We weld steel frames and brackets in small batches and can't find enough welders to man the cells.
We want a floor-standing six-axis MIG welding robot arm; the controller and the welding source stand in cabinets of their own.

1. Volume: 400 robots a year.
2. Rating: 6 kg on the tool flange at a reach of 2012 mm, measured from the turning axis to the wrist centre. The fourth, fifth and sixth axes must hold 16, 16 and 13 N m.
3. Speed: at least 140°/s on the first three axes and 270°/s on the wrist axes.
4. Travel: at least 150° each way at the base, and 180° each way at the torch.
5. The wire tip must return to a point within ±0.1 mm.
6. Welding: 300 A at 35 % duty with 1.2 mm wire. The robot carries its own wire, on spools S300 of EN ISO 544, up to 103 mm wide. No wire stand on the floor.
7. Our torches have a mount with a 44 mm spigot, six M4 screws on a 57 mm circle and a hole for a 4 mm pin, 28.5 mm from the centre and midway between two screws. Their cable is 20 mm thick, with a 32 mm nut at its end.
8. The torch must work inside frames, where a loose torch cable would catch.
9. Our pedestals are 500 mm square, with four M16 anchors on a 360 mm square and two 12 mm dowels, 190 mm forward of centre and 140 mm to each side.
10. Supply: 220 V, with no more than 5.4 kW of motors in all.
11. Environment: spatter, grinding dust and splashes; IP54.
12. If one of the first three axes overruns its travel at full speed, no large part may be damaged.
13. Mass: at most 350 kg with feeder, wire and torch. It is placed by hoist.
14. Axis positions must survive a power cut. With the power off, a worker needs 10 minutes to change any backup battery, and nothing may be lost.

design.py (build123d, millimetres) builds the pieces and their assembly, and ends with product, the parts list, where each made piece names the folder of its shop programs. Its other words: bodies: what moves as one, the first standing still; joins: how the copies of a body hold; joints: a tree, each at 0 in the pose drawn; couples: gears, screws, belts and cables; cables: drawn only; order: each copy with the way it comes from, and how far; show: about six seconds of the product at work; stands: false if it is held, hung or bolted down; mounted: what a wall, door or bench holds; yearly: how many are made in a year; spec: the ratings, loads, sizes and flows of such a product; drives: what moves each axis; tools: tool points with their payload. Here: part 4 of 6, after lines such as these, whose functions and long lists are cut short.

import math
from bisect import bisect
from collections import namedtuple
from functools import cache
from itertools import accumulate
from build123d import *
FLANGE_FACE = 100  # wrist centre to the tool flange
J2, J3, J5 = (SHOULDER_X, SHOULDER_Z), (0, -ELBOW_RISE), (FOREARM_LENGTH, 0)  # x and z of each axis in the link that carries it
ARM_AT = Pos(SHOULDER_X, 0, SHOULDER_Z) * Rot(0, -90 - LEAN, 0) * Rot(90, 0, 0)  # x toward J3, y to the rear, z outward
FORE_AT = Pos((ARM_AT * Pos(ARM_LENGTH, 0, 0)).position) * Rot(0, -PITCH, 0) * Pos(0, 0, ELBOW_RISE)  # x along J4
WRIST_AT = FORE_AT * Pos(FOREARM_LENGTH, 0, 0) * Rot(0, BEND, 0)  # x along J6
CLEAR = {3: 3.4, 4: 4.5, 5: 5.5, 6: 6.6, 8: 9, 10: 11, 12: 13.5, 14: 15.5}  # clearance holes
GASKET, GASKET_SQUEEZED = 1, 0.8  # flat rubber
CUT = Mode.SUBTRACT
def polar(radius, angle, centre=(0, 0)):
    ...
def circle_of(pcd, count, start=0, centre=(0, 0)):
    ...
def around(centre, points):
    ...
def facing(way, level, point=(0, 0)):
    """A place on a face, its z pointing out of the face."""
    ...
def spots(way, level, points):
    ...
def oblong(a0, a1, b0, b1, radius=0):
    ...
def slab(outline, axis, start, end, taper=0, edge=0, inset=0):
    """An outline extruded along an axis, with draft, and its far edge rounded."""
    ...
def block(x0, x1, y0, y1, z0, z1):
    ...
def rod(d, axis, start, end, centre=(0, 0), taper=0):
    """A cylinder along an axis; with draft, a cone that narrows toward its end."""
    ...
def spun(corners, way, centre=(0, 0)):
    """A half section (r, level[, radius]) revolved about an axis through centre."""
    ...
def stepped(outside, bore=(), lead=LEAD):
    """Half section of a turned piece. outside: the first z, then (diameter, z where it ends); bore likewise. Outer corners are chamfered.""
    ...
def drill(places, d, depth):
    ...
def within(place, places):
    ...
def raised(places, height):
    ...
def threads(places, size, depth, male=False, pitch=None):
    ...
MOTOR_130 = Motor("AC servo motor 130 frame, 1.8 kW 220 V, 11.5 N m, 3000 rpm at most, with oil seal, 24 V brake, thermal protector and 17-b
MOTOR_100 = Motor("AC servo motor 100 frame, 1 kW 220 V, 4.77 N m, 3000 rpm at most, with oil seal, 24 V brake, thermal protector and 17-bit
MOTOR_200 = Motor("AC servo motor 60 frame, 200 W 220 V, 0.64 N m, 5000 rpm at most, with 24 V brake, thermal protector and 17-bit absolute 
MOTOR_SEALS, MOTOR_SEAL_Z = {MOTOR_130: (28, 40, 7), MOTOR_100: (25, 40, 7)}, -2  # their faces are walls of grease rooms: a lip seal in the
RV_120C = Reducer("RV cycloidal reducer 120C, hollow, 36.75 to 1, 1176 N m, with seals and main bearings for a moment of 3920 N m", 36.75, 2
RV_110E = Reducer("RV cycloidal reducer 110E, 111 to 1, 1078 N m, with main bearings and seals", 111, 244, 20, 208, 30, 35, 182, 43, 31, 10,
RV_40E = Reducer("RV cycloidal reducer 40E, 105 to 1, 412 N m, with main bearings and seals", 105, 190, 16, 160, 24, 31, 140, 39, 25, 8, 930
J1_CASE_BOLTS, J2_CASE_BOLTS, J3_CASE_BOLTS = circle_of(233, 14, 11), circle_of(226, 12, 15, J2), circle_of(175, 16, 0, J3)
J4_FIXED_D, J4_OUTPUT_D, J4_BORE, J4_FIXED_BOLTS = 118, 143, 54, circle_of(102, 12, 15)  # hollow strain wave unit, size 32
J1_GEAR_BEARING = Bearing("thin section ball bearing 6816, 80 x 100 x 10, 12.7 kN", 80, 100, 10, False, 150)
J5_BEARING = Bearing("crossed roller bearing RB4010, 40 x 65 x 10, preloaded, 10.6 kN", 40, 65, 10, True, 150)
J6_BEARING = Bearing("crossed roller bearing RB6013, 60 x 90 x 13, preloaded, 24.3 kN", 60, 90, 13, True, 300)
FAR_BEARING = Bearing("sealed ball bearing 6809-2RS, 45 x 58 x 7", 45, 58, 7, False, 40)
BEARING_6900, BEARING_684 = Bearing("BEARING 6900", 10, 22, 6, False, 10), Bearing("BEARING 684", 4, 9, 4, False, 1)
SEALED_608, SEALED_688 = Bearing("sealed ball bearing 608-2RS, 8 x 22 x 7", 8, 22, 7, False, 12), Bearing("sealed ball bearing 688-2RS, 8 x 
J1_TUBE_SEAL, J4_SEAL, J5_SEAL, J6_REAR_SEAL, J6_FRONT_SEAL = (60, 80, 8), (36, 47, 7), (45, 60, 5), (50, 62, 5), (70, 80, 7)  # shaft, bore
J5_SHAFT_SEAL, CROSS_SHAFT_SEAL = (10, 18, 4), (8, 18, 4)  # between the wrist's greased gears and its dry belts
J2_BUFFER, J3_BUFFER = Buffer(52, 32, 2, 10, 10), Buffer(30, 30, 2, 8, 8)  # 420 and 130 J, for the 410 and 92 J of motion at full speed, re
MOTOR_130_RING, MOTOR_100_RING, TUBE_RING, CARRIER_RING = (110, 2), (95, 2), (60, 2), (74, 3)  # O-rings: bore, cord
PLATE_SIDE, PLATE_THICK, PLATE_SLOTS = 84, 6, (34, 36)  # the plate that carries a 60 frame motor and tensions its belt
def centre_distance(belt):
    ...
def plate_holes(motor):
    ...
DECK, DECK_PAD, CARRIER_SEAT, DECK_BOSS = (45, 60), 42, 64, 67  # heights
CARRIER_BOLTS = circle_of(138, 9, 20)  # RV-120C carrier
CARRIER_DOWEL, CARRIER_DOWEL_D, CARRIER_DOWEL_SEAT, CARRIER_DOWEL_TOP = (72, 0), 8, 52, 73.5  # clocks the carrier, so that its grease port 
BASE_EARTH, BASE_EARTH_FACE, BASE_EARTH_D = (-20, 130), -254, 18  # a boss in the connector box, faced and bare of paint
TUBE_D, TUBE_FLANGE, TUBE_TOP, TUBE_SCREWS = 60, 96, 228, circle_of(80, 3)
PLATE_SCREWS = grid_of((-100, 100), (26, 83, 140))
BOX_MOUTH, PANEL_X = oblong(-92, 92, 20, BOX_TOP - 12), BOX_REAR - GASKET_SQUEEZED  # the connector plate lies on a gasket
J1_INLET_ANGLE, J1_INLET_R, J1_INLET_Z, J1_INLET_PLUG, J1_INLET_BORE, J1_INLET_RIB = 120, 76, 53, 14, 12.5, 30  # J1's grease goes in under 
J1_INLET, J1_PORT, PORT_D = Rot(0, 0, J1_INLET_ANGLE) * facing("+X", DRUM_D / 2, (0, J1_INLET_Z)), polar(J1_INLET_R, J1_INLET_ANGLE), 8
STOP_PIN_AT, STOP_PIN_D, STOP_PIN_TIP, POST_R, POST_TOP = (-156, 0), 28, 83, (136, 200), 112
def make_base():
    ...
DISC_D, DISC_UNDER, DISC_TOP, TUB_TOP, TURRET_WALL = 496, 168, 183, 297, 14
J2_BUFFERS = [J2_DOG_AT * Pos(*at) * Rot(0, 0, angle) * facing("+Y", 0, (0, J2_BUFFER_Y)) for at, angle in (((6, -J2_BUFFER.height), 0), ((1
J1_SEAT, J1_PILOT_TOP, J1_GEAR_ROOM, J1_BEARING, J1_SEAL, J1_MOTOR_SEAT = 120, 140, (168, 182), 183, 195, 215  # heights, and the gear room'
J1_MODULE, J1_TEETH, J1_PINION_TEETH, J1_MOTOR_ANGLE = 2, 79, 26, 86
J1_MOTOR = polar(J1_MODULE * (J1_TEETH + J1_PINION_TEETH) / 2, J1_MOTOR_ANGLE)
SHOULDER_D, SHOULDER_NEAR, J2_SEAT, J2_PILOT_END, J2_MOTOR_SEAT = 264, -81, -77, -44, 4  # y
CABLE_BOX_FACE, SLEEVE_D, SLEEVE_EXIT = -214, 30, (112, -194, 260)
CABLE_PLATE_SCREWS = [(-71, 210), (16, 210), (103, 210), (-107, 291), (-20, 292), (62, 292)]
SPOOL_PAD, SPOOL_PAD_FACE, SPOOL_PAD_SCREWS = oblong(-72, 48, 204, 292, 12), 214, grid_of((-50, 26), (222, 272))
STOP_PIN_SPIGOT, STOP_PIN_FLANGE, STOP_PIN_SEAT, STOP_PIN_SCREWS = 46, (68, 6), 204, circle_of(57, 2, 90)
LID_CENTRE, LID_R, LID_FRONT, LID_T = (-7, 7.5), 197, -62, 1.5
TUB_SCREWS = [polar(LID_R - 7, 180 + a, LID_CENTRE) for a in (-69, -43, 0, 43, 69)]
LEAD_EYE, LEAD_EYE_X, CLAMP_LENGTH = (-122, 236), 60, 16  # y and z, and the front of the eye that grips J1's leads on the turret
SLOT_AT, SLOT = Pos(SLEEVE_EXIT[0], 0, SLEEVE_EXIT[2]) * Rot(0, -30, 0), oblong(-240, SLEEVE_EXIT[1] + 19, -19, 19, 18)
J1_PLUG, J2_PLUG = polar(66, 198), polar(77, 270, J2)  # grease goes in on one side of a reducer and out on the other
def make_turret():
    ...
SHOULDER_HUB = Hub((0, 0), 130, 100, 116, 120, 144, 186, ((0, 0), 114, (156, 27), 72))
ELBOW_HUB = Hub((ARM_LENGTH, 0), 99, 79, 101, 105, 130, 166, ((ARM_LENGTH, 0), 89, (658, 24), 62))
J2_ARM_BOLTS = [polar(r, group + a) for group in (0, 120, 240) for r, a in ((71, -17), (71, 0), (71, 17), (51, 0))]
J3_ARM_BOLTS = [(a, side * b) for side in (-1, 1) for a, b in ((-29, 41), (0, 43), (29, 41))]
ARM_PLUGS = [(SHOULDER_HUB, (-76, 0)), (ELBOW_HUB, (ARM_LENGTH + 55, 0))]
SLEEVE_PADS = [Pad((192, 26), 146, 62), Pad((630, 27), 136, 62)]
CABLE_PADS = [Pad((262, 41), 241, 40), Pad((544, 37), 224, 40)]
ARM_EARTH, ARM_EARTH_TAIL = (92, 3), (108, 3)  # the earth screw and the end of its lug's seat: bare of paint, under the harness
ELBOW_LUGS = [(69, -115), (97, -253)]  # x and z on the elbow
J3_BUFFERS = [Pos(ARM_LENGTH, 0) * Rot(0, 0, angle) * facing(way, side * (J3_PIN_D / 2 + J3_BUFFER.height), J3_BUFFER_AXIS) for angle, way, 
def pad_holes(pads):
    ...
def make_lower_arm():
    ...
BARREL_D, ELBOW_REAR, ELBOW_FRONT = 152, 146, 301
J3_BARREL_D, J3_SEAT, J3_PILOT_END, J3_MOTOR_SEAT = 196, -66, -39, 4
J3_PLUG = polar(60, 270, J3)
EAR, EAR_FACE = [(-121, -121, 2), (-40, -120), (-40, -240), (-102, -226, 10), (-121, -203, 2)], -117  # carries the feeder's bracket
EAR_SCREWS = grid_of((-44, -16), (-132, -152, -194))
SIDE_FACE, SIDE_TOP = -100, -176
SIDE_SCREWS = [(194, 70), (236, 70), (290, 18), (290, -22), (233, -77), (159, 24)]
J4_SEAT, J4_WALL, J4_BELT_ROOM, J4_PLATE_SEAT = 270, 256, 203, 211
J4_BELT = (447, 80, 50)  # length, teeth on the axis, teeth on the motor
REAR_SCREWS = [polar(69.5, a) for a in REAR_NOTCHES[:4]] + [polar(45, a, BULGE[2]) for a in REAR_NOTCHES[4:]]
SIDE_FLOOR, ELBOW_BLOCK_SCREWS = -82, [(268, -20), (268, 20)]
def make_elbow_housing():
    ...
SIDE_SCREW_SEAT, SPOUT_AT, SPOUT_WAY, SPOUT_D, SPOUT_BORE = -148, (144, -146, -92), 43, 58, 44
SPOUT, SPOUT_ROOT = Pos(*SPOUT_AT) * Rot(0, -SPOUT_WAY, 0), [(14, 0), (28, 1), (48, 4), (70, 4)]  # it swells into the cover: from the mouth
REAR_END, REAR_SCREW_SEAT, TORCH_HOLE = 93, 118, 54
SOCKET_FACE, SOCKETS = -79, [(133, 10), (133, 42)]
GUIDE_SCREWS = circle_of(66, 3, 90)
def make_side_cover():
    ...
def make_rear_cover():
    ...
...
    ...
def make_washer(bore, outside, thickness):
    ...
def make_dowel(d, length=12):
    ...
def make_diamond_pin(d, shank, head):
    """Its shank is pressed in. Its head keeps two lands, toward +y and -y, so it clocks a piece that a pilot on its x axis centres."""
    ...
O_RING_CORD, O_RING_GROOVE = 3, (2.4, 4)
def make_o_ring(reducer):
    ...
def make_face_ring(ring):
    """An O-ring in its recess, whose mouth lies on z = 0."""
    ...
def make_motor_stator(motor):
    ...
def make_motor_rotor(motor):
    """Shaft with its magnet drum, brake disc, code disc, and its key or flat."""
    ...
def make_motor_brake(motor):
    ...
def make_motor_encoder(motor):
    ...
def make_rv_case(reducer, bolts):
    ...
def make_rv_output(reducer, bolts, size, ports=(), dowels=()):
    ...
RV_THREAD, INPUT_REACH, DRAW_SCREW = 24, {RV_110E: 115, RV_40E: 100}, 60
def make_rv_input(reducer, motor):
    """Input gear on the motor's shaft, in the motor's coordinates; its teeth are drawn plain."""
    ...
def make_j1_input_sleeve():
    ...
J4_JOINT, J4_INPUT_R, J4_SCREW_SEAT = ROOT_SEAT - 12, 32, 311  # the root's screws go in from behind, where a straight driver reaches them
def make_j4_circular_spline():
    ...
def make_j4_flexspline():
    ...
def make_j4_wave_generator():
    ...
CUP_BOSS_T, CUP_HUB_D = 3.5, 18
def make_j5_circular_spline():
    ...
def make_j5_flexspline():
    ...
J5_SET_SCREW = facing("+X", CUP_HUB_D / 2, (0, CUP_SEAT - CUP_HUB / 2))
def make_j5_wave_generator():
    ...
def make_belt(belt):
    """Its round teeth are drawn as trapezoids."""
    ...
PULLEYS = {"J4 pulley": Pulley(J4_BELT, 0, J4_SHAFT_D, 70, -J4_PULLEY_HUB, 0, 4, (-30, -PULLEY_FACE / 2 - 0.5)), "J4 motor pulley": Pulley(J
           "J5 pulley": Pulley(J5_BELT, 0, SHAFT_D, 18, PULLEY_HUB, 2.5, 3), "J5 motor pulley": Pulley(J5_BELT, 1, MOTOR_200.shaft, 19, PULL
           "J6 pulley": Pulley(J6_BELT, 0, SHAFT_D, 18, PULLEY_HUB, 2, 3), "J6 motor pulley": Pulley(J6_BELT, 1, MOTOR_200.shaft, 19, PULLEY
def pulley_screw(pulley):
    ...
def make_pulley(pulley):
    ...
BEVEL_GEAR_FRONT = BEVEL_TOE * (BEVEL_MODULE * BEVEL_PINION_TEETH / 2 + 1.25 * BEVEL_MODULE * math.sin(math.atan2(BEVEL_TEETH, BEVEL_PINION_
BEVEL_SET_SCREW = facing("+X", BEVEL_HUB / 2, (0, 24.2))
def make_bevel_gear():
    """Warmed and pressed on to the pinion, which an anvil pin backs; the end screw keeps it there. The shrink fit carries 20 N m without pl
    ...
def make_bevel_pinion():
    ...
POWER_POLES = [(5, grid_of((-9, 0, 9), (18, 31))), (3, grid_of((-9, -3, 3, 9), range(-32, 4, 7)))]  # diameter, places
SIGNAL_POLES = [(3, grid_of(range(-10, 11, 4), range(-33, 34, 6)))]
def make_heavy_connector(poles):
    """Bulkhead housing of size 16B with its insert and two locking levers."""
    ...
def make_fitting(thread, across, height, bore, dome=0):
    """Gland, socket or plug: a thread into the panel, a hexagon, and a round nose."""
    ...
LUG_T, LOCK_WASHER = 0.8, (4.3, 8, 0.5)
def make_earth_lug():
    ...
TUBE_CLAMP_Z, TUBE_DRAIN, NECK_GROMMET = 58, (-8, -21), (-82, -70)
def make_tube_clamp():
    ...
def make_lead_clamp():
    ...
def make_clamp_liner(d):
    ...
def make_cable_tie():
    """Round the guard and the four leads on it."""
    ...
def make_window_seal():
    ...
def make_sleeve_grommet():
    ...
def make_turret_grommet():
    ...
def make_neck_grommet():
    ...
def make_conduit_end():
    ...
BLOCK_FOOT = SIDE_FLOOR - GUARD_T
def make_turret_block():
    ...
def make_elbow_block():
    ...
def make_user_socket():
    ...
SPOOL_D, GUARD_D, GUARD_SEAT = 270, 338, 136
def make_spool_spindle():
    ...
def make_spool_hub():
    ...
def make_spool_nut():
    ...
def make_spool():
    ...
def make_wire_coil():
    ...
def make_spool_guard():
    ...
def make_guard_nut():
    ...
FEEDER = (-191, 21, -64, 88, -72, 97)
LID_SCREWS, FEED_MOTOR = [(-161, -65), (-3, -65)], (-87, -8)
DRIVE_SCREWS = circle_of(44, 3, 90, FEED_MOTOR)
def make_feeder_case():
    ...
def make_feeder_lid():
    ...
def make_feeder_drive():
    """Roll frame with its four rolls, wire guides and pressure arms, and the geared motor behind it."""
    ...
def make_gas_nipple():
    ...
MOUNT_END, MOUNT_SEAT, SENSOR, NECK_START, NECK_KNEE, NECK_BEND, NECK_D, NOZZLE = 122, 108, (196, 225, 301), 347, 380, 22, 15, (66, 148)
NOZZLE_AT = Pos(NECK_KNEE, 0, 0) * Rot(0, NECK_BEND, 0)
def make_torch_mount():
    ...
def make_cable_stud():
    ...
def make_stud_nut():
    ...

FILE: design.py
def make_shock_sensor():
    with BuildPart() as part:
        add(spun(stepped([SENSOR[1], (35, SENSOR[2] - 6), (31, SENSOR[2]), (22, SENSOR[2] + 5), (27, SENSOR[2] + 9), (23, SENSOR[2] + 17)], [SENSOR[1], (5, SENSOR[2] + 17)], 1), "X"))
    return part.part


def make_sensor_band():
    with BuildPart() as part:
        add(rod(38, "X", 246, 282))
        add(slab(oblong(-7, 7, 0, 25, 2), "X", 248, 280))
        add(rod(35, "X", 246, 282), mode=CUT)
    return part.part


def make_torch_neck():
    with BuildPart() as part:
        with BuildLine(Plane.XZ) as path:
            FilletPolyline((SENSOR[2] + 17, 0), (NECK_KNEE, 0), polar(NOZZLE[0] + 30, -NECK_BEND, (NECK_KNEE, 0)), radius=70)
        with BuildSketch(Plane.YZ.offset(SENSOR[2] + 17)):
            Circle(NECK_D / 2 - 0.5)
            Circle(2.5, mode=CUT)
        sweep(path=path.line)
        add(slab([(-11, 11, 8), (11, 11, 8), (11, -23, 2), (-11, -23, 2)], "X", SENSOR[2] + 17, NECK_START) - rod(10, "X", 300, 360))  # the neck's clamp
        drill(spots("-Y", -11, [(NECK_START - 8, -17), (NECK_START - 20, -17)]), 5, 22)
        add(block(NECK_START - 14.5, NECK_START - 13.5, -11, 11, -23, -9), mode=CUT)
    return part.part


def make_nozzle():
    with BuildPart() as part:
        add(spun([(NECK_D / 2 - 0.5, NOZZLE[0]), (8.5, NOZZLE[0]), (8.5, NOZZLE[0] + 40), (8, NOZZLE[0] + 41), (8, NOZZLE[1]), (6.5, NOZZLE[1]), (NECK_D / 2 - 0.5, NOZZLE[0] + 30)], "X"))
    return part.part


def make_contact_tip():
    start = NOZZLE[0] + 30
    with BuildPart() as part:
        add(spun([(0.7, start), (5.5, start), (5.5, start + 20), (3.5, start + 22), (3.5, NOZZLE[1] - 8), (2, NOZZLE[1] - 2), (0.7, NOZZLE[1] - 2)], "X"))
    return part.part


# ---------------------------------------------------------------- where the units stand
def seen_from(place, places):
    """The points of some places in the plane of another."""
    return [tuple((place.inverse() * p).position)[:2] for p in places]


def up(place, height):
    return place * Pos(0, 0, height)


def turned(place, angle):
    return place * Rot(0, 0, angle)


WORLD = Location()
J1_UNIT_AT, J2_UNIT_AT, J3_UNIT_AT = facing("-Z", J1_SEAT), facing("-Y", J2_SEAT, J2), FORE_AT * facing("-Y", J3_SEAT, J3)
J1_MOTOR_AT, J2_MOTOR_AT, J3_MOTOR_AT = facing("-Z", J1_MOTOR_SEAT, J1_MOTOR), turned(facing("-Y", J2_MOTOR_SEAT, J2), 180), FORE_AT * facing("-Y", J3_MOTOR_SEAT, J3)
J4_MOTOR_AT, J5_MOTOR_AT, J6_MOTOR_AT = within(FORE_AT, [facing("-X", J4_PLATE_SEAT + PLATE_THICK, J4_MOTOR), facing("-Y", -MOTOR_PAD, J5_MOTOR), facing("+Y", MOTOR_PAD, J6_MOTOR)])
J1_GEAR_AT, J1_ROTOR_AT = Rot(0, 0, J1_MOTOR_ANGLE), turned(J1_MOTOR_AT, 180 - J1_MOTOR_ANGLE - 180 / J1_PINION_TEETH)
J2_OUTPUT_AT, J3_OUTPUT_AT = (ARM_AT * facing("+Z", hub.seat - reducer.face, hub.centre) for hub, reducer in ((SHOULDER_HUB, RV_110E), (ELBOW_HUB, RV_40E)))
J4_AT, J5_AT, HUB_AT, TRUNNION_AT = FORE_AT * facing("+X", 0), FORE_AT * facing("-Y", 0, J5), WRIST_AT * facing("-Y", 0), WRIST_AT * facing("+Y", 0)
J6_AT, J6_PINION_AT = WRIST_AT * facing("+X", 0), WRIST_AT * facing("+X", 0, J6_OFFSET)
J4_INPUT_AT, J5_INPUT_AT, CROSS_AT = turned(J4_AT, 180), turned(J5_AT, J5_BELT_ANGLE), turned(FORE_AT * facing("+Y", 0, J5), -J6_BELT_ANGLE)
J5_ROTOR_AT, J6_ROTOR_AT, BEVEL_PINION_AT = turned(J5_MOTOR_AT, J5_BELT_ANGLE), turned(J6_MOTOR_AT, -J6_BELT_ANGLE), up(CROSS_AT, J6_OFFSET[0])
J4_BELT_AT, J5_BELT_AT, J6_BELT_AT = up(J4_AT, J4_BELT_X), up(J5_INPUT_AT, BELT_Y), up(CROSS_AT, BELT_Y)
PULLEY_AT = {"J4 pulley": up(J4_INPUT_AT, J4_BELT_X), "J4 motor pulley": J4_BELT_AT * Pos(centre_distance(J4_BELT), 0), "J5 pulley": J5_BELT_AT, "J5 motor pulley": J5_BELT_AT * Pos(centre_distance(J5_BELT), 0),
             "J6 pulley": J6_BELT_AT, "J6 motor pulley": J6_BELT_AT * Pos(centre_distance(J6_BELT), 0)}
PANEL_FACE = PANEL_X - PLATE_T
PANEL_AT, CABLE_PLATE_AT = facing("+X", PANEL_FACE), facing("-Y", CABLE_BOX_FACE)
HEAVY_AT, BOARD_PLACE = spots("-X", PANEL_FACE, HEAVY_CONNECTORS), facing("-X", PANEL_X + BOARD_SPACER + BOARD_T, BOARD_AT)
CELL_COVER_AT = facing("-X", PANEL_FACE - GASKET_SQUEEZED, CELL_HATCH)
PLATE_EARTHS_AT, BASE_EARTH_AT, ARM_EARTH_AT = spots("+X", PANEL_X, EARTH_STUDS), turned(facing("-X", BASE_EARTH_FACE, BASE_EARTH), -90), turned(ARM_AT * facing("+Z", SHOULDER_HUB.floor, ARM_EARTH), 90)
EARTHS_AT = [*PLATE_EARTHS_AT, BASE_EARTH_AT, ARM_EARTH_AT]
SPOUT_PLACE, GUARD_AT = FORE_AT * SPOUT, FORE_AT * facing("-Y", GUARD_Y)
SLEEVE_LINER_AT, CABLE_LINER_AT = ([ARM_AT * facing("+X", pad.centre[0], (pad.centre[1], pad.top + d / 2 + CLAMP_LINER)) for pad in pads] for pads, d in ((SLEEVE_PADS, SLEEVE_D), (CABLE_PADS, WELD_CABLE_D)))
J2_BUFFERS_AT, J3_BUFFERS_AT, J3_PINS_AT = within(ARM_AT, J2_BUFFERS), within(ARM_AT, J3_BUFFERS), within(FORE_AT, spots("-Y", J3_SEAT, ELBOW_LUGS))
BLOCK_AT = facing("+Y", CABLE_BOX_FACE, TURRET_BLOCK_AT)
SPOOL_FACE = SPOOL_PAD_FACE + SPOOL_BRACKET_T
SPOOL_PLACE, CONDUIT_PLACE = Pos(SPOOL_AT[0], SPOOL_FACE, SPOOL_AT[1]), Pos(CONDUIT_AT)
GASKET_AT = within(FORE_AT, [facing("-Y", GASKET - GASKET_SQUEEZED - RIM), facing("-Y", RIM + GASKET_SQUEEZED)])
TOWER_CAP_X = TOWER_TOP - GASKET_SQUEEZED - TOWER_CAP_T
NEAR_COVER_AT, FAR_COVER_AT = (FORE_AT * Pos(0, side * (RIM + GASKET_SQUEEZED), 0) for side in (-1, 1))
ROOT_COVER_AT, CARTRIDGE_AT = FORE_AT * facing("-Y", HATCH_FACE - GASKET_SQUEEZED), WRIST_AT * facing("+X", 0, CARTRIDGE_AXIS)
END_WASHER, BEVEL_WASHER, PINION_SPACER_AT = (CLEAR[6], 28, 2.5), (5.3, 15, 2.5), up(J6_PINION_AT, PINION_BEARINGS[0] + BEARING_6900.width)
INNER_SPACER, OUTER_SPACER = ((*across, PINION_BEARINGS[1] - PINION_BEARINGS[0] - BEARING_6900.width) for across in ((10.1, 13), (19, 21.9)))

BEVEL_WASHER_AT = J6_PINION_AT * facing("-Z", BEVEL_GEAR_FRONT)
*J1_BOLTS, J1_PORTS, J1_DOWELS = [seen_from(J1_UNIT_AT, spots("+Z", 0, points)) for points in (J1_CASE_BOLTS, CARRIER_BOLTS, [J1_PORT], [CARRIER_DOWEL])]
J2_BOLTS, J3_BOLTS = seen_from(J2_UNIT_AT, spots("-Y", 0, J2_CASE_BOLTS)), seen_from(J3_UNIT_AT, within(FORE_AT, spots("-Y", 0, J3_CASE_BOLTS)))
BEARINGS = {"J1 gear bearing": (J1_GEAR_BEARING, [Pos(0, 0, J1_BEARING)]), "J5 bearing": (J5_BEARING, [up(J5_AT, J5_RING[0])]), "J5 far bearing": (FAR_BEARING, [up(TRUNNION_AT, FAR_BEARING_Y)]),
            "J6 bearing": (J6_BEARING, [up(J6_AT, J6_BEARING_X)]), "Pilot bearing": (BEARING_684, [up(HUB_AT, J5_PILOT_BEARING)]),
            "Shaft bearing": (SEALED_688, [up(J5_AT, J5_CAP_BEARING)]), "Trunnion bearing": (SEALED_608, [up(TRUNNION_AT, y) for y in TRUNNION_BEARINGS]),
            "Pinion bearing": (BEARING_6900, [up(J6_PINION_AT, x) for x in PINION_BEARINGS])}
SEALS = {"J1 seal": (J1_TUBE_SEAL, facing("-Z", J1_SEAL + J1_TUBE_SEAL[2])), "J5 seal": (J5_SEAL, up(J5_AT, -J5_SEAL_Y)), "J4 seal": (J4_SEAL, up(J4_AT, J4_SEAL_X)),
         "J5 shaft seal": (J5_SHAFT_SEAL, J5_AT * facing("-Z", J5_CAP_SEAL)), "Cross shaft seal": (CROSS_SHAFT_SEAL, TRUNNION_AT * facing("-Z", TRUNNION_SEAL + CROSS_SHAFT_SEAL[2])),
         "J6 rear seal": (J6_REAR_SEAL, up(J6_AT, J6_SEAL_X)), "J6 front seal": (J6_FRONT_SEAL, J6_AT * facing("-Z", WRIST_FACE - 1.5))}
FACE_RINGS = {"Main motor O-ring": (MOTOR_130_RING, [facing("+Z", J1_MOTOR_SEAT, J1_MOTOR), facing("+Y", J2_MOTOR_SEAT, J2)]), "J3 motor O-ring": (MOTOR_100_RING, [FORE_AT * facing("+Y", J3_MOTOR_SEAT, J3)]),
              "Tube O-ring": (TUBE_RING, [facing("-Z", DECK_PAD)]), "Carrier O-ring": (CARRIER_RING, [facing("+Z", CARRIER_SEAT)])}


# ---------------------------------------------------------------- screws: thread, length, the body that carries them, and where their heads bear
# All are set with thread locker, cap screws in class 12.9; the reducers' output faces, the flanges of the wrist, the J4 motor's plate and the cable guide get liquid gasket. Neither is drawn
Screws = namedtuple("Screws", "size length body places standard", defaults=["ISO4762"])


def motor_screws(place, motor, length, body):
    return Screws(motor.screw, length, body, within(place, spots("-Z", -motor.flange, circle_of(motor.pcd, 4, 45))))


def set_screw(name, body):
    pulley = PULLEYS[name]
    return Screws(pulley.screw, round((pulley.hub_d - pulley.bore) / 2 + D_FLAT), body, [PULLEY_AT[name] * pulley_screw(pulley)], "ISO4026")


SCREWS = {
    "Carrier screw": Screws(12, 40, "base", spots("-Z", DECK_PAD, CARRIER_BOLTS)),
    "Tube screw": Screws(5, 16, "base", spots("-Z", DECK_PAD - 6, TUBE_SCREWS)),
    "Connector plate screw": Screws(5, 16, "base", spots("-X", PANEL_FACE, PLATE_SCREWS)),
    "Connector screw": Screws(4, 8, "base", [p for at in HEAVY_AT for p in within(at, spots("+Z", 4, HEAVY_SCREWS))]),
    "Board screw": Screws(3, 20, "base", within(BOARD_PLACE, spots("-Z", 0, BOARD_HOLES))),
    "Battery cover screw": Screws(4, 8, "base", within(CELL_COVER_AT, spots("+Z", CELL_COVER_T, CELL_COVER_SCREWS))),
    "J1 inlet plug": Screws(J1_INLET_PLUG, 10, "base", [up(J1_INLET, -1.5)], "DIN906"),
    "Earth screw": Screws(4, 6, "base", raised(PLATE_EARTHS_AT, LOCK_WASHER[2] + LUG_T)),
    "Base earth screw": Screws(4, 8, "base", [up(BASE_EARTH_AT, LOCK_WASHER[2] + LUG_T)]),
    "J1 case screw": Screws(10, 35, "turret", spots("-Z", J1_SEAT - RV_120C.flange, J1_CASE_BOLTS)),
    "Centre gear screw": Screws(6, 25, "J1 gear", within(J1_GEAR_AT, spots("+Z", CENTRE_GEAR_FACE[1], CENTRE_GEAR_SCREWS))),
    "J1 pinion screw": Screws(6, 16, "J1 rotor", [up(J1_ROTOR_AT, J1_PINION_FACE[1] + END_WASHER[2])]),
    "J1 motor screw": motor_screws(J1_MOTOR_AT, MOTOR_130, 25, "turret"),
    "Stop screw": Screws(5, 16, "turret", spots("+Z", STOP_PIN_SEAT + STOP_PIN_FLANGE[1], around(STOP_PIN_AT, STOP_PIN_SCREWS))),
    "Tub lid screw": Screws(4, 8, "turret", spots("+Z", TUB_TOP + LID_T, TUB_SCREWS)),
    "J1 grease plug": Screws(10, 10, "turret", [facing("+Z", J1_MOTOR_SEAT, J1_PLUG)], "plug"),
    "J2 grease plug": Screws(10, 10, "turret", [facing("+Y", J2_MOTOR_SEAT, J2_PLUG)], "plug"),
    "J2 case screw": Screws(10, 35, "turret", within(J2_UNIT_AT, spots("+Z", RV_110E.flange, J2_BOLTS))),
    "J2 motor screw": motor_screws(J2_MOTOR_AT, MOTOR_130, 25, "turret"),
    "J2 draw screw": Screws(6, DRAW_SCREW, "J2 rotor", [up(J2_MOTOR_AT, MOTOR_130.shaft_end + DRAW_SCREW - 12)]),
    "Cable plate screw": Screws(4, 12, "turret", within(CABLE_PLATE_AT, spots("+Z", PLATE_T, CABLE_PLATE_SCREWS))),
    "Turret block screw": Screws(4, 12, "turret", within(BLOCK_AT, spots("+Z", 8, TURRET_BLOCK_SCREWS))),
    "Spool bracket screw": Screws(8, 16, "turret", spots("+Y", SPOOL_FACE, SPOOL_PAD_SCREWS)),
    "Spindle screw": Screws(6, 16, "turret", spots("-Y", SPOOL_PAD_FACE, around(SPOOL_AT, SPOOL_SCREWS))),
    "J2 arm screw": Screws(10, 45, "lower arm", within(ARM_AT, spots("+Z", SHOULDER_HUB.floor, J2_ARM_BOLTS))),
    "J3 arm screw": Screws(14, 45, "lower arm", within(ARM_AT, spots("+Z", ELBOW_HUB.floor, around(ELBOW_HUB.centre, J3_ARM_BOLTS)))),
    "Arm grease plug": Screws(10, 10, "lower arm", [ARM_AT * facing("+Z", hub.floor, at) for hub, at in ARM_PLUGS], "plug"),
    "Arm earth screw": Screws(4, 8, "lower arm", [up(ARM_EARTH_AT, LOCK_WASHER[2] + LUG_T)]),
    "Sleeve clamp screw": Screws(6, 12, "lower arm", within(ARM_AT, raised(pad_holes(SLEEVE_PADS), CLAMP_T))),
    "Cable clamp screw": Screws(5, 10, "lower arm", within(ARM_AT, raised(pad_holes(CABLE_PADS), CLAMP_T))),
    "J3 case screw": Screws(8, 30, "elbow", within(J3_UNIT_AT, spots("+Z", RV_40E.flange, J3_BOLTS))),
    "J3 motor screw": motor_screws(J3_MOTOR_AT, MOTOR_100, 25, "elbow"),
    "J3 draw screw": Screws(6, DRAW_SCREW, "J3 rotor", [up(J3_MOTOR_AT, MOTOR_100.shaft_end + DRAW_SCREW - 12)]),
    "J3 grease plug": Screws(10, 10, "elbow", [FORE_AT * facing("+Y", J3_MOTOR_SEAT, J3_PLUG)], "plug"),
    "J3 stop screw": Screws(8, 80, "elbow", raised(J3_PINS_AT, J3_PIN_SCREW_SEAT)),
    "J4 unit screw": Screws(5, 25, "elbow", within(FORE_AT, spots("-X", J4_WALL, J4_FIXED_BOLTS)), "ISO10644"),
    "J4 shaft screw": Screws(4, 16, "J4 input", within(J4_INPUT_AT, spots("-Z", J4_INPUT_FACE - 7, J4_SHAFT_SCREWS))),
    "J4 motor screw": motor_screws(J4_MOTOR_AT, MOTOR_200, 12, "elbow"),
    "J4 plate screw": Screws(4, 12, "elbow", within(FORE_AT, spots("+X", J4_PLATE_SEAT + PLATE_THICK, plate_holes(J4_MOTOR)))),
    "J4 pulley screw": set_screw("J4 pulley", "J4 input"),
    "J4 motor pulley screw": set_screw("J4 motor pulley", "J4 rotor"),
    "Elbow block screw": Screws(4, 12, "elbow", within(FORE_AT, spots("-Y", BLOCK_FOOT - 4, ELBOW_BLOCK_SCREWS))),
    "Side cover screw": Screws(5, 60, "elbow", within(FORE_AT, spots("-Y", SIDE_SCREW_SEAT, SIDE_SCREWS))),
    "Rear cover screw": Screws(5, 40, "elbow", within(FORE_AT, spots("-X", REAR_SCREW_SEAT, REAR_SCREWS))),
    "Guide screw": Screws(4, 10, "elbow", within(J4_AT, spots("-Z", REAR_END - 4, GUIDE_SCREWS))),
    "Feeder bracket screw": Screws(6, 16, "elbow", within(FORE_AT, spots("-X", EAR_FACE - FEEDER_BRACKET_T, EAR_SCREWS))),
    "Feeder screw": Screws(6, 16, "elbow", within(FORE_AT, spots("-Z", FEEDER_FOOT - FEEDER_BRACKET_T, FEEDER_SCREWS))),
    "Feeder lid screw": Screws(4, 10, "elbow", within(FORE_AT, spots("-Y", FEEDER[2] - 2, LID_SCREWS)), "ISO7380"),
    "Feeder drive screw": Screws(5, 10, "elbow", within(FORE_AT, spots("+Y", FEEDER[3], DRIVE_SCREWS)), "ISO7380"),
    "Liner screw": Screws(4, 12, "forearm", within(J4_AT, spots("+Z", ROOT_SEAT + 5, LINER_SCREWS))),
    "Root screw": Screws(5, 35, "forearm", within(J4_AT, spots("-Z", J4_SCREW_SEAT, ROOT_BOLTS))),
    "Forearm screw": Screws(6, 30, "forearm", within(FORE_AT, spots("-X", ROOT_INNER, FOREARM_BOLTS)), "ISO10644"),
    "Root cover screw": Screws(4, 12, "forearm", within(ROOT_COVER_AT, spots("+Z", HATCH_T, HATCH_SCREWS))),
    "J5 motor screw": motor_screws(J5_MOTOR_AT, MOTOR_200, 12, "forearm"),
    "J6 motor screw": motor_screws(J6_MOTOR_AT, MOTOR_200, 12, "forearm"),
    "J5 plate screw": Screws(4, 12, "forearm", within(J5_MOTOR_AT, spots("+Z", PLATE_THICK, plate_holes((0, 0))))),
    "J6 plate screw": Screws(4, 12, "forearm", within(J6_MOTOR_AT, spots("+Z", PLATE_THICK, plate_holes((0, 0))))),
    "J5 housing screw": Screws(4, 12, "forearm", within(J5_AT, spots("+Z", CUP_SEAT, J5_HOUSING_SCREWS))),
    "J5 cap screw": Screws(3, 20, "forearm", within(J5_AT, spots("+Z", J5_CAP_TOP, CUP_SCREWS))),
    "J5 grease plug": Screws(5, 4, "forearm", [J5_AT * facing("+Z", J5_CAP_TOP, J5_PLUG)], "plug"),
    "Near cover screw": Screws(4, 16, "forearm", within(NEAR_COVER_AT, spots("-Y", -COVER_SCREW_SEAT, CHEEK_SCREWS))),
    "Far cover screw": Screws(4, 16, "forearm", within(FAR_COVER_AT, spots("+Y", COVER_SCREW_SEAT, CHEEK_SCREWS))),
    "Wave generator screw": Screws(3, 6, "J5 input", [J5_INPUT_AT * J5_SET_SCREW], "ISO4026"),
    "J5 pulley screw": set_screw("J5 pulley", "J5 input"),
    "J5 motor pulley screw": set_screw("J5 motor pulley", "J5 rotor"),
    "J6 pulley screw": set_screw("J6 pulley", "cross shaft"),
    "J6 motor pulley screw": set_screw("J6 motor pulley", "J6 rotor"),
    "Bevel pinion screw": Screws(3, 4, "cross shaft", [BEVEL_PINION_AT * BEVEL_SET_SCREW], "ISO4026"),
    "J5 hub screw": Screws(4, 20, "wrist", within(HUB_AT, spots("+Z", J5_HUB_SEAT, J5_HUB_SCREWS))),
    "Flexspline screw": Screws(5, 10, "wrist", within(HUB_AT, spots("+Z", CUP_FACE + CUP_BOSS_T, CUP_BOSS_SCREWS))),
    "Trunnion screw": Screws(3, 12, "wrist", within(TRUNNION_AT, spots("+Z", TRUNNION_SCREW_SEAT, TRUNNION_SCREWS))),
    "Keeper screw": Screws(4, 10, "wrist", within(WRIST_AT, spots("-X", CARTRIDGE_FLANGE[1], KEEPER_SCREWS)), "ISO7380"),
    "J6 grease plug": Screws(5, 4, "wrist", within(WRIST_AT, J6_PLUGS), "plug"),
    "Tower cap screw": Screws(3, 8, "wrist", within(WRIST_AT, spots("-X", TOWER_CAP_X, TOWER_SCREWS))),
    "Retainer screw": Screws(3, 12, "wrist", within(J6_AT, spots("+Z", RETAINER_SEAT, RETAINER_SCREWS))),
    "Bevel gear screw": Screws(5, 12, "J6 pinion", [up(BEVEL_WASHER_AT, BEVEL_WASHER[2])]),
    "Ring gear screw": Screws(3, 12, "flange", within(J6_AT, spots("+Z", RING_GEAR_SEAT, RING_GEAR_SCREWS))),
    "Torch screw": Screws(4, 16, "flange", within(J6_AT, spots("+Z", MOUNT_SEAT, TOOL_SCREWS))),
}


def screws(name):
    row = SCREWS[name]
    return [place * make_screw(row.standard, row.size, row.length) for place in row.places]


def seal(name):
    sizes, place = SEALS[name]
    return place * make_seal(sizes)


def face_rings(name):
    ring, places = FACE_RINGS[name]
    return [place * make_face_ring(ring) for place in places]


def rings(name, outer):
    bearing, places = BEARINGS[name]
    return [place * make_bearing_ring(bearing, outer) for place in places]


if __name__ == "__main__":
    assembly = Compound(children=[
        make_base(),  # Base-1
        make_cable_tube(),  # Cable tube-1
        make_tube_guard(),  # Tube guard-1
        facing("+X", PANEL_X) * make_connector_gasket(),  # Connector gasket-1
        PANEL_AT * make_connector_plate(),  # Connector plate-1
        HEAVY_AT[0] * make_heavy_connector(POWER_POLES),  # Heavy connector-1
        HEAVY_AT[1] * make_heavy_connector(SIGNAL_POLES),  # Signal connector-1
        up(CELL_COVER_AT, -GASKET) * make_battery_gasket(),  # Battery gasket-1
        CELL_COVER_AT * make_battery_cover(),  # Battery cover-1
        facing("-X", PANEL_FACE, WELD_SOCKET) * make_fitting(20, 27, 6, 13, 14),  # Welding socket-1
        *[place * make_fitting(12, 17, 6, 8, 12) for place in spots("-X", PANEL_FACE, GAS_SOCKETS)],  # Gas socket
        *[place * make_washer(*LOCK_WASHER) for place in EARTHS_AT],  # Earth lock washer
        *[up(place, LOCK_WASHER[2]) * make_earth_lug() for place in EARTHS_AT],  # Earth lug
        *[place * make_tube_clamp() for place in (up(WORLD, TUBE_CLAMP_Z), facing("-X", LEAD_EYE_X, LEAD_EYE))],  # J1 cable clamp
        make_window_seal(),  # Window seal-1
        *[place * make_washer(3.2, 6, BOARD_SPACER) for place in spots("+X", PANEL_X, around(BOARD_AT, BOARD_HOLES))],  # Board spacer
        BOARD_PLACE * make_battery_board(),  # Battery board-1
        J1_UNIT_AT * make_rv_output(RV_120C, J1_BOLTS[1], 12, J1_PORTS, J1_DOWELS),  # J1 reducer carrier-1
        Pos(*CARRIER_DOWEL, CARRIER_DOWEL_SEAT) * make_diamond_pin(CARRIER_DOWEL_D, CARRIER_SEAT - CARRIER_DOWEL_SEAT, CARRIER_DOWEL_TOP - CARRIER_SEAT),  # Carrier dowel-1
        J1_UNIT_AT * make_rv_case(RV_120C, J1_BOLTS[0]),  # J1 reducer case-1
        J1_GEAR_AT * make_j1_input_sleeve(),  # J1 reducer input-1
        J1_UNIT_AT * make_o_ring(RV_120C),  # J1 O-ring-1
        J1_GEAR_AT * make_centre_gear(),  # Centre gear-1
        J1_ROTOR_AT * make_j1_pinion(),  # J1 pinion-1
        up(J1_ROTOR_AT, J1_PINION_FACE[1]) * make_washer(*END_WASHER),  # End washer-1
        make_turret(),  # Turret-1
        Pos(*STOP_PIN_AT) * make_stop_pin(),  # J1 stop pin-1
        up(WORLD, TUB_TOP) * make_tub_lid(),  # Tub lid-1
        SLOT_AT * make_turret_grommet(),  # Turret grommet-1
        *[place * make_motor_stator(MOTOR_130) for place in (J1_MOTOR_AT, J2_MOTOR_AT)],  # Main motor stator
        *[place * make_motor_rotor(MOTOR_130) for place in (J1_ROTOR_AT, J2_MOTOR_AT)],  # Main motor rotor
        *[place * make_motor_brake(MOTOR_130) for place in (J1_MOTOR_AT, J2_MOTOR_AT)],  # Main motor brake
        *[place * make_motor_encoder(MOTOR_130) for place in (J1_MOTOR_AT, J2_MOTOR_AT)],  # Main motor encoder
        *[up(place, MOTOR_SEAL_Z) * make_seal(MOTOR_SEALS[MOTOR_130]) for place in (J1_MOTOR_AT, J2_MOTOR_AT)],  # Main motor seal
        J2_UNIT_AT * make_rv_case(RV_110E, J2_BOLTS),  # J2 reducer case-1
        J2_OUTPUT_AT * make_rv_output(RV_110E, J2_ARM_BOLTS, 10),  # J2 reducer output-1
        J2_MOTOR_AT * make_rv_input(RV_110E, MOTOR_130),  # J2 reducer input-1
        J2_UNIT_AT * make_o_ring(RV_110E),  # J2 O-ring-1

        CABLE_PLATE_AT * make_cable_plate(),  # Cable plate-1
        CABLE_PLATE_AT * facing("+Z", PLATE_T, GLAND_AT) * make_fitting(32, 41, 8, WELD_CABLE_D, 18),  # Cable gland-1
        CABLE_PLATE_AT * facing("+Z", PLATE_T, AIR_OUTLET_AT) * make_fitting(12, 15, 5, 8, 4),  # Air outlet-1
        BLOCK_AT * make_turret_block(),  # Turret junction block-1
        facing("-Y", SPOOL_FACE) * make_spool_bracket(),  # Spool bracket-1
        CONDUIT_PLACE * make_conduit_end(),  # Conduit end-1
        SPOOL_PLACE * make_spool_spindle(),  # Spool spindle-1
        SPOOL_PLACE * make_spool_hub(),  # Spool hub-1
        SPOOL_PLACE * make_spool(),  # Spool-1
        SPOOL_PLACE * make_wire_coil(),  # Wire coil-1
        SPOOL_PLACE * make_spool_nut(),  # Spool nut-1
        SPOOL_PLACE * make_spool_guard(),  # Spool guard-1
        SPOOL_PLACE * facing("+Y", GUARD_SEAT + 3) * make_guard_nut(),  # Guard nut-1
        ARM_AT * make_lower_arm(),  # Lower arm-1
        *[place * make_stop_plate(J2_BUFFER) for place in J2_BUFFERS_AT],  # Stop plate
        *[place * make_stop_buffer(J2_BUFFER) for place in J2_BUFFERS_AT],  # Stop buffer
        *[place * make_stop_plate(J3_BUFFER) for place in J3_BUFFERS_AT],  # J3 stop plate
        *[place * make_stop_buffer(J3_BUFFER) for place in J3_BUFFERS_AT],  # J3 stop buffer
        *[ARM_AT * Pos(*pad.centre, pad.top) * make_sleeve_clamp() for pad in SLEEVE_PADS],  # Sleeve clamp
        *[ARM_AT * Pos(*pad.centre, pad.top) * make_cable_clamp() for pad in CABLE_PADS],  # Cable clamp
        *[place * make_clamp_liner(SLEEVE_D) for place in SLEEVE_LINER_AT],  # Sleeve liner
        *[place * make_clamp_liner(WELD_CABLE_D) for place in CABLE_LINER_AT],  # Cable liner
        J3_OUTPUT_AT * make_rv_output(RV_40E, J3_ARM_BOLTS, 14),  # J3 reducer output-1
        J3_UNIT_AT * make_rv_case(RV_40E, J3_BOLTS),  # J3 reducer case-1
        J3_MOTOR_AT * make_rv_input(RV_40E, MOTOR_100),  # J3 reducer input-1
        J3_UNIT_AT * make_o_ring(RV_40E),  # J3 O-ring-1
        J3_MOTOR_AT * make_motor_stator(MOTOR_100),  # J3 motor stator-1
        J3_MOTOR_AT * make_motor_rotor(MOTOR_100),  # J3 motor rotor-1
        J3_MOTOR_AT * make_motor_brake(MOTOR_100),  # J3 motor brake-1
        J3_MOTOR_AT * make_motor_encoder(MOTOR_100),  # J3 motor encoder-1
        up(J3_MOTOR_AT, MOTOR_SEAL_Z) * make_seal(MOTOR_SEALS[MOTOR_100]),  # J3 motor seal-1
        FORE_AT * make_elbow_housing(),  # Elbow housing-1
        *[place * make_j3_stop_pin() for place in J3_PINS_AT],  # J3 stop pin
        FORE_AT * make_elbow_block(),  # Elbow junction block-1
        GUARD_AT * make_lead_guard(),  # Lead guard-1
        GUARD_AT * Pos(GUARD_TIE_X, 0) * make_cable_tie(),  # Cable tie-1
        FORE_AT * facing("-Y", SIDE_FACE + GASKET) * make_side_gasket(),  # Side gasket-1
        up(J4_AT, ELBOW_REAR) * make_rear_gasket(),  # Rear gasket-1
        FORE_AT * make_side_cover(),  # Side cover-1
        SPOUT_PLACE * make_sleeve_grommet(),  # Sleeve grommet-1
        FORE_AT * make_neck_grommet(),  # Neck grommet-1
        FORE_AT * make_rear_cover(),  # Rear cover-1
        *[FORE_AT * place * make_user_socket() for place in spots("-Y", SOCKET_FACE, SOCKETS)],  # User socket
        J4_AT * make_cable_guide(),  # Cable guide-1
        J4_AT * make_j4_circular_spline(),  # J4 circular spline-1
        J4_AT * make_j4_flexspline(),  # J4 flexspline-1
        J4_INPUT_AT * make_j4_wave_generator(),  # J4 wave generator-1
        J4_INPUT_AT * make_j4_shaft(),  # J4 shaft-1
        J4_AT * make_j4_liner(),  # J4 liner-1
        J4_AT * make_torch_tube(),  # Torch tube-1
        up(J4_AT, ROOT_INNER) * make_lead_clamp(),  # J4 lead clamp-1
        J4_MOTOR_AT * make_motor_stator(MOTOR_200),  # J4 motor stator-1
        J4_MOTOR_AT * make_motor_rotor(MOTOR_200),  # J4 motor rotor-1
        J4_MOTOR_AT * make_motor_brake(MOTOR_200),  # J4 motor brake-1
        J4_MOTOR_AT * make_motor_encoder(MOTOR_200),  # J4 motor encoder-1
        *[place * make_motor_plate() for place in (J4_MOTOR_AT, J5_MOTOR_AT, J6_MOTOR_AT)],  # Motor plate
        J4_BELT_AT * make_belt(J4_BELT),  # J4 belt-1
        J5_BELT_AT * make_belt(J5_BELT),  # J5 belt-1
        J6_BELT_AT * make_belt(J6_BELT),  # J6 belt-1
        PULLEY_AT["J4 pulley"] * make_pulley(PULLEYS["J4 pulley"]),  # J4 pulley-1
        PULLEY_AT["J4 motor pulley"] * make_pulley(PULLEYS["J4 motor pulley"]),  # J4 motor pulley-1
        PULLEY_AT["J5 pulley"] * make_pulley(PULLEYS["J5 pulley"]),  # J5 pulley-1
        PULLEY_AT["J5 motor pulley"] * make_pulley(PULLEYS["J5 motor pulley"]),  # J5 motor pulley-1
        PULLEY_AT["J6 pulley"] * make_pulley(PULLEYS["J6 pulley"]),  # J6 pulley-1
        PULLEY_AT["J6 motor pulley"] * make_pulley(PULLEYS["J6 motor pulley"]),  # J6 motor pulley-1
        FORE_AT * facing("-Y", FEEDER_BRACKET_Y) * make_feeder_bracket(),  # Feeder bracket-1
        FORE_AT * make_feeder_case(),  # Feeder case-1
        FORE_AT * make_feeder_lid(),  # Feeder lid-1
        FORE_AT * make_feeder_drive(),  # Feeder drive-1
        FORE_AT * make_gas_nipple(),  # Gas nipple-1
        FORE_AT * make_forearm_root(),  # Forearm root-1
        *[J4_AT * Pos(*at, ROOT_RING) * make_root_nut() for at in ROOT_BOLTS],  # Root nut
        up(ROOT_COVER_AT, -GASKET) * make_root_gasket(),  # Root gasket-1
        ROOT_COVER_AT * make_root_cover(),  # Root cover-1
        J4_AT * Pos(*FOREARM_DOWEL, FOREARM_SEAT - 6) * make_dowel(FOREARM_DOWEL_D),  # Forearm dowel-1
        FORE_AT * make_forearm(),  # Forearm-1
        up(J4_AT, CHANNEL_SEAL_X) * make_channel_seal(),  # Channel seal-1
        *[place * make_cover_gasket() for place in GASKET_AT],  # Cover gasket
        NEAR_COVER_AT * make_near_cover(),  # Near cover-1
        FAR_COVER_AT * make_far_cover(),  # Far cover-1
        *[place * make_motor_stator(MOTOR_200) for place in (J5_MOTOR_AT, J6_MOTOR_AT)],  # Wrist motor stator
        *[place * make_motor_rotor(MOTOR_200) for place in (J5_ROTOR_AT, J6_ROTOR_AT)],  # Wrist motor rotor
        *[place * make_motor_brake(MOTOR_200) for place in (J5_MOTOR_AT, J6_MOTOR_AT)],  # Wrist motor brake
        *[place * make_motor_encoder(MOTOR_200) for place in (J5_MOTOR_AT, J6_MOTOR_AT)],  # Wrist motor encoder
        J5_AT * make_j5_housing(),  # J5 housing-1
        J5_AT * make_j5_cap(),  # J5 cap-1
        J5_AT * make_j5_circular_spline(),  # J5 circular spline-1
        HUB_AT * make_j5_flexspline(),  # J5 flexspline-1
        J5_INPUT_AT * make_j5_wave_generator(),  # J5 wave generator-1
        J5_INPUT_AT * make_j5_shaft(),  # J5 shaft-1
        HUB_AT * make_j5_hub(),  # J5 hub-1
        HUB_AT * make_j5_spacer(),  # J5 seal sleeve-1
        WRIST_AT * make_wrist_housing(),  # Wrist housing-1
        up(J6_AT, TOWER_TOP - GASKET_SQUEEZED) * make_tower_gasket(),  # Tower gasket-1
        up(J6_AT, TOWER_CAP_X) * make_tower_cap(),  # Tower cap-1
        TRUNNION_AT * make_trunnion(),  # Trunnion-1
        CROSS_AT * make_cross_shaft(),  # Cross shaft-1
        BEVEL_PINION_AT * make_bevel_pinion(),  # Bevel pinion-1
        J6_PINION_AT * make_bevel_gear(),  # Bevel gear-1
        BEVEL_WASHER_AT * make_washer(*BEVEL_WASHER),  # Bevel gear washer-1
        J6_PINION_AT * make_j6_pinion(),  # J6 pinion-1
        CARTRIDGE_AT * make_pinion_cartridge(),  # Pinion cartridge-1
        PINION_SPACER_AT * make_washer(*INNER_SPACER),  # Inner spacer-1
        PINION_SPACER_AT * make_washer(*OUTER_SPACER),  # Outer spacer-1
        J6_AT * make_ring_gear(),  # Ring gear-1
        J6_AT * make_tool_flange(),  # Tool flange-1
        J6_AT * make_j6_retainer(),  # J6 retainer-1
        J6_AT * Pos(*TOOL_DOWEL, FLANGE_FACE - TOOL_DOWEL_SHANK) * Rot(0, 0, 90) * make_diamond_pin(TOOL_DOWEL_D, TOOL_DOWEL_SHANK, TOOL_DOWEL_HEAD),  # Torch dowel-1
        *[HUB_AT * Pos(*at, J5_HUB_FOOT - 6) * make_dowel(J5_DOWEL_D) for at in J5_DOWELS],  # J5 dowel
        WRIST_AT * make_torch_mount(),  # Torch mount-1
        WRIST_AT * make_cable_stud(),  # Torch cable stud-1
        WRIST_AT * make_stud_nut(),  # Torch cable nut-1
        WRIST_AT * make_shock_sensor(),  # Shock sensor-1
        WRIST_AT * make_sensor_band(),  # Sensor band-1
        WRIST_AT * make_torch_neck(),  # Torch neck-1
        WRIST_AT * NOZZLE_AT * make_nozzle(),  # Gas nozzle-1
        WRIST_AT * NOZZLE_AT * make_contact_tip(),  # Contact tip-1
        seal("J1 seal"),  # J1 seal-1
        seal("J4 seal"),  # J4 seal-1
        seal("J5 seal"),  # J5 seal-1
        seal("J5 shaft seal"),  # J5 shaft seal-1
        seal("Cross shaft seal"),  # Cross shaft seal-1
        seal("J6 rear seal"),  # J6 rear seal-1
        seal("J6 front seal"),  # J6 front seal-1
        *face_rings("Main motor O-ring"),  # Main motor O-ring
        *face_rings("J3 motor O-ring"),  # J3 motor O-ring
        *face_rings("Tube O-ring"),  # Tube O-ring
        *face_rings("Carrier O-ring"),  # Carrier O-ring
        *rings("J1 gear bearing", True),  # J1 gear bearing outer ring
        *rings("J1 gear bearing", False),  # J1 gear bearing inner ring
        *rings("J5 bearing", True),  # J5 bearing outer ring
        *rings("J5 bearing", False),  # J5 bearing inner ring
        *rings("J5 far bearing", True),  # J5 far bearing outer ring
        *rings("J5 far bearing", False),  # J5 far bearing inner ring
        *rings("J6 bearing", True),  # J6 bearing outer ring
        *rings("J6 bearing", False),  # J6 bearing inner ring
        *rings("Pilot bearing", True),  # Pilot bearing outer ring
        *rings("Pilot bearing", False),  # Pilot bearing inner ring
        *rings("Shaft bearing", True),  # Shaft bearing outer ring
        *rings("Shaft bearing", False),  # Shaft bearing inner ring
        *rings("Trunnion bearing", True),  # Trunnion bearing outer ring
        *rings("Trunnion bearing", False),  # Trunnion bearing inner ring
        *rings("Pinion bearing", True),  # Pinion bearing outer ring
        *rings("Pinion bearing", False),  # Pinion bearing inner ring
        *screws("Carrier screw"),  # Carrier screw
        *screws("Tube screw"),  # Tube screw
        *screws("Connector plate screw"),  # Connector plate screw
        *screws("Connector screw"),  # Connector screw
        *screws("Board screw"),  # Board screw
        *screws("Battery cover screw"),  # Battery cover screw
        *screws("J1 inlet plug"),  # J1 inlet plug
        *screws("Earth screw"),  # Earth screw
        *screws("Base earth screw"),  # Base earth screw
        *screws("J1 case screw"),  # J1 case screw
        *screws("Centre gear screw"),  # Centre gear screw
        *screws("J1 pinion screw"),  # J1 pinion screw
        *screws("J1 motor screw"),  # J1 motor screw
        *screws("Stop screw"),  # Stop screw
        *screws("Tub lid screw"),  # Tub lid screw
        *screws("J1 grease plug"),  # J1 grease plug
        *screws("J2 grease plug"),  # J2 grease plug
        *screws("J2 case screw"),  # J2 case screw
        *screws("J2 motor screw"),  # J2 motor screw
        *screws("J2 draw screw"),  # J2 draw screw
        *screws("Cable plate screw"),  # Cable plate screw
        *screws("Turret block screw"),  # Turret block screw
        *screws("Spool bracket screw"),  # Spool bracket screw
        *screws("Spindle screw"),  # Spindle screw
        *screws("J2 arm screw"),  # J2 arm screw
        *screws("J3 arm screw"),  # J3 arm screw
        *screws("Arm grease plug"),  # Arm grease plug
        *screws("Arm earth screw"),  # Arm earth screw
        *screws("Sleeve clamp screw"),  # Sleeve clamp screw
        *screws("Cable clamp screw"),  # Cable clamp screw
        *screws("J3 case screw"),  # J3 case screw
        *screws("J3 motor screw"),  # J3 motor screw
        *screws("J3 draw screw"),  # J3 draw screw
        *screws("J3 grease plug"),  # J3 grease plug
        *screws("J3 stop screw"),  # J3 stop screw
        *screws("J4 unit screw"),  # J4 unit screw
        *screws("J4 shaft screw"),  # J4 shaft screw
        *screws("J4 motor screw"),  # J4 motor screw
        *screws("J4 plate screw"),  # J4 plate screw
        *screws("J4 pulley screw"),  # J4 pulley screw
        *screws("J4 motor pulley screw"),  # J4 motor pulley screw
        *screws("Elbow block screw"),  # Elbow block screw
        *screws("Side cover screw"),  # Side cover screw
        *screws("Rear cover screw"),  # Rear cover screw
        *screws("Guide screw"),  # Guide screw
        *screws("Feeder bracket screw"),  # Feeder bracket screw
        *screws("Feeder screw"),  # Feeder screw
        *screws("Feeder lid screw"),  # Feeder lid screw
        *screws("Feeder drive screw"),  # Feeder drive screw
        *screws("Liner screw"),  # Liner screw
        *screws("Root screw"),  # Root screw
        *screws("Forearm screw"),  # Forearm screw
        *screws("Root cover screw"),  # Root cover screw
        *screws("J5 motor screw"),  # J5 motor screw
        *screws("J6 motor screw"),  # J6 motor screw
        *screws("J5 plate screw"),  # J5 plate screw
        *screws("J6 plate screw"),  # J6 plate screw
        *screws("J5 housing screw"),  # J5 housing screw
        *screws("J5 cap screw"),  # J5 cap screw
        *screws("J5 grease plug"),  # J5 grease plug
        *screws("Near cover screw"),  # Near cover screw
        *screws("Far cover screw"),  # Far cover screw
        *screws("Wave generator screw"),  # Wave generator screw
        *screws("J5 pulley screw"),  # J5 pulley screw
        *screws("J5 motor pulley screw"),  # J5 motor pulley screw
        *screws("J6 pulley screw"),  # J6 pulley screw
        *screws("J6 motor pulley screw"),  # J6 motor pulley screw
        *screws("Bevel pinion screw"),  # Bevel pinion screw
        *screws("J5 hub screw"),  # J5 hub screw
        *screws("Flexspline screw"),  # Flexspline screw
        *screws("Trunnion screw"),  # Trunnion screw
        *screws("Keeper screw"),  # Keeper screw
        *screws("J6 grease plug"),  # J6 grease plug
        *screws("Tower cap screw"),  # Tower cap screw
        *screws("Retainer screw"),  # Retainer screw
        *screws("Bevel gear screw"),  # Bevel gear screw
        *screws("Ring gear screw"),  # Ring gear screw
        *screws("Torch screw"),  # Torch screw
    ])


# ---------------------------------------------------------------- pieces
BLUE, BLACK, DARK, WHITE = "#1470f5 paint", "#232325 paint", "blackened steel", "#ecece8 plastic"
IRON, CAST_ALU, ALU, STEEL, GEAR_STEEL, SHAFT_STEEL, ACETAL = "ductile iron", "aluminium A356", "aluminium 6061-T6", "mild steel S235", "case-hardening steel 16MnCr5", "steel C45", "acetal (POM)"
SHEET_ALU, SHEET_STEEL, BRACKET_STEEL, RUBBER = "aluminium 5052-H32", "steel DC01", "structural steel S355", "rubber NBR"
SLEEVE_STEEL, PIN_STEEL = "stainless steel 420", "alloy steel 42CrMo4"
MADE = {
    "Base": (IRON, BLUE), "Turret": (IRON, BLUE), "Lower arm": (IRON, BLUE), "Elbow housing": (CAST_ALU, BLUE), "Side cover": (CAST_ALU, BLUE), "Rear cover": (CAST_ALU, BLUE),
    "Forearm root": (CAST_ALU, BLUE), "Forearm": (CAST_ALU, BLUE), "Near cover": (CAST_ALU, BLUE), "Far cover": (CAST_ALU, BLUE), "Wrist housing": (CAST_ALU, BLUE),
    "Cable tube": (SHAFT_STEEL, "steel"), "Centre gear": (GEAR_STEEL, "steel"), "J1 pinion": (GEAR_STEEL, "steel"), "J4 shaft": (ALU, "aluminium"), "J4 liner": (ACETAL, WHITE), "Cable guide": (ACETAL, "black plastic"),
    "J5 hub": (SHAFT_STEEL, "steel"), "J5 seal sleeve": (SLEEVE_STEEL, "steel"), "J5 housing": (ALU, "aluminium"), "J5 cap": (ALU, "aluminium"), "J5 shaft": (SHAFT_STEEL, "steel"),
    "Trunnion": (SHAFT_STEEL, "steel"), "Cross shaft": (SHAFT_STEEL, "steel"), "J6 pinion": (GEAR_STEEL, "steel"), "Ring gear": (GEAR_STEEL, "steel"), "Tool flange": (SHAFT_STEEL, DARK), "J6 retainer": (ALU, "aluminium"),
    "Connector plate": (STEEL, BLACK), "Cable plate": (STEEL, BLACK), "Root cover": (SHEET_ALU, BLUE), "Tower cap": (SHEET_ALU, BLUE), "Motor plate": (STEEL, "zinc steel"),
    "Spool bracket": (BRACKET_STEEL, BLACK), "Feeder bracket": (BRACKET_STEEL, BLACK), "Cable clamp": (SHEET_STEEL, "zinc steel"), "Sleeve clamp": (SHEET_STEEL, "zinc steel"),
    "Cover gasket": (RUBBER, "black rubber"), "Tower gasket": (RUBBER, "black rubber"), "Channel seal": (RUBBER, "black rubber"),
    "Side gasket": (RUBBER, "black rubber"), "Rear gasket": (RUBBER, "black rubber"), "Root gasket": (RUBBER, "black rubber"), "Connector gasket": (RUBBER, "black rubber"), "Battery gasket": (RUBBER, "black rubber"),
    "Battery cover": (SHEET_ALU, BLACK), "Tub lid": (SHEET_STEEL, BLACK), "Lead guard": (SHEET_STEEL, "zinc steel"), "Tube guard": (ACETAL, WHITE), "Torch tube": (ACETAL, "black plastic"), "Pinion cartridge": (SHAFT_STEEL, "steel"),
    "J1 stop pin": (BRACKET_STEEL, "zinc steel"), "J3 stop pin": (PIN_STEEL, DARK), "Battery board": ("FR4", "green plastic")}
J4_UNIT, J5_UNIT = "strain wave reducer, large-bore hollow unit 32 with crossed roller bearing and seals, 50 to 1, 43 N m", "strain wave reducer, cup set 17 with D-bore hub, 80 to 1, 22 N m"
BEVELS = "straight bevel gear, module 1.25, {} teeth, D bore {:g}, case-hardened, of a lapped 2 to 1 pair"
DIAMOND_PIN = "diamond locating pin {}, hardened and ground, press-in shank {} long, head {} long"
JUNCTION = "with keyed plugs, 84 poles of 16 A 250 V and one gas way"
HOLDER, WIRE = "wire spool holder for spools to S300 of EN ISO 544, with drive pin and friction brake", "spool of 1.2 mm welding wire G3Si1, 10 kg"
FEEDER_UNIT, TORCH = "robot wire feeder, four rolls, 24 V 80 W, 1.5 to 22 m/min, with gas valve and closed, sealed lid, IP54", "robot MIG torch for a hollow wrist, 350 A, air-cooled, 22 degree neck, with insulated shock sensor mount"


def bought(name, material, finish, grams=None, tapped=()):
    return {"bought": name, "material": material, "finish": finish, **({"grams": round(grams, 1)} if grams else {}), **({"threads": list(tapped)} if tapped else {})}


def motor_pieces(name, motor):
    return {**({f"{name} seal": bought(motor.name, RUBBER, "black rubber")} if motor in MOTOR_SEALS else {}),
            f"{name} stator": bought(motor.name, "aluminium", BLACK, 0.56 * motor.grams), f"{name} brake": bought(motor.name, "steel", BLACK, 0.18 * motor.grams),
            f"{name} rotor": bought(motor.name, "steel", "steel", 0.23 * motor.grams, threads([facing("+Z", motor.shaft_end)], motor.tip, 16) if motor.tip else ()),
            f"{name} encoder": bought(motor.name, "PA6", "black plastic", 0.03 * motor.grams)}


def reducer_pieces(axis, reducer, output, bolts, size, tapped=()):
    return {f"{axis} reducer case": bought(reducer.name, "steel", DARK, 0.4 * reducer.grams), f"{axis} reducer input": bought(reducer.name, "steel", "steel", 0.025 * reducer.grams, tapped),
            f"{axis} reducer {output}": bought(reducer.name, "steel", "steel", 0.575 * reducer.grams, threads(spots("+Z", reducer.face, bolts), size, RV_THREAD)),
            f"{axis} O-ring": bought(f"O-ring {reducer.body_d - 2 * O_RING_GROOVE[0]:.0f} x {O_RING_CORD}, NBR", RUBBER, "black rubber")}


def buffer_pieces(name, buffer):
    unit = f"stop buffer {buffer.d} x {buffer.height}, polyurethane of 95 Shore A on a steel plate with a stud M{buffer.stud}"
    return {f"{name} plate": bought(unit, "steel", DARK, None, threads([WORLD], buffer.stud, buffer.length, True)), f"{name} buffer": bought(unit, "TPU", "black plastic")}


def screw_piece(row):
    size, length = row.size, row.length
    if row.standard == "plug":
        return bought(f"screw plug M{size} with hexagon socket and sealing ring", "steel", BLUE if size > 5 else DARK, None, threads([WORLD], size, length, True))
    if row.standard == "DIN906":
        return bought(f"taper screw plug DIN906 M{size}x1.5, steel, hexagon socket {size // 2}", "steel", BLUE, None, threads([WORLD], size, length, True, 1.5))
    if row.standard == "ISO10644":
        return bought(f"socket cap screw M{size}x{length}, class 12.9, with captive hardened washer, ISO 10644", "steel", DARK, None, threads([WORLD], size, length - CAPTIVE_WASHER[size], True))
    return {"bought": f"{row.standard} M{size}x{length}", "finish": DARK}


def panel_thread(size, pitch):
    return threads([WORLD], size, 9, True, pitch)


PIECES = {
    **{name: {"folder": name.lower().replace(" ", "_"), "material": material, "finish": finish} for name, (material, finish) in MADE.items()},
    **{name: screw_piece(row) for name, row in SCREWS.items()},
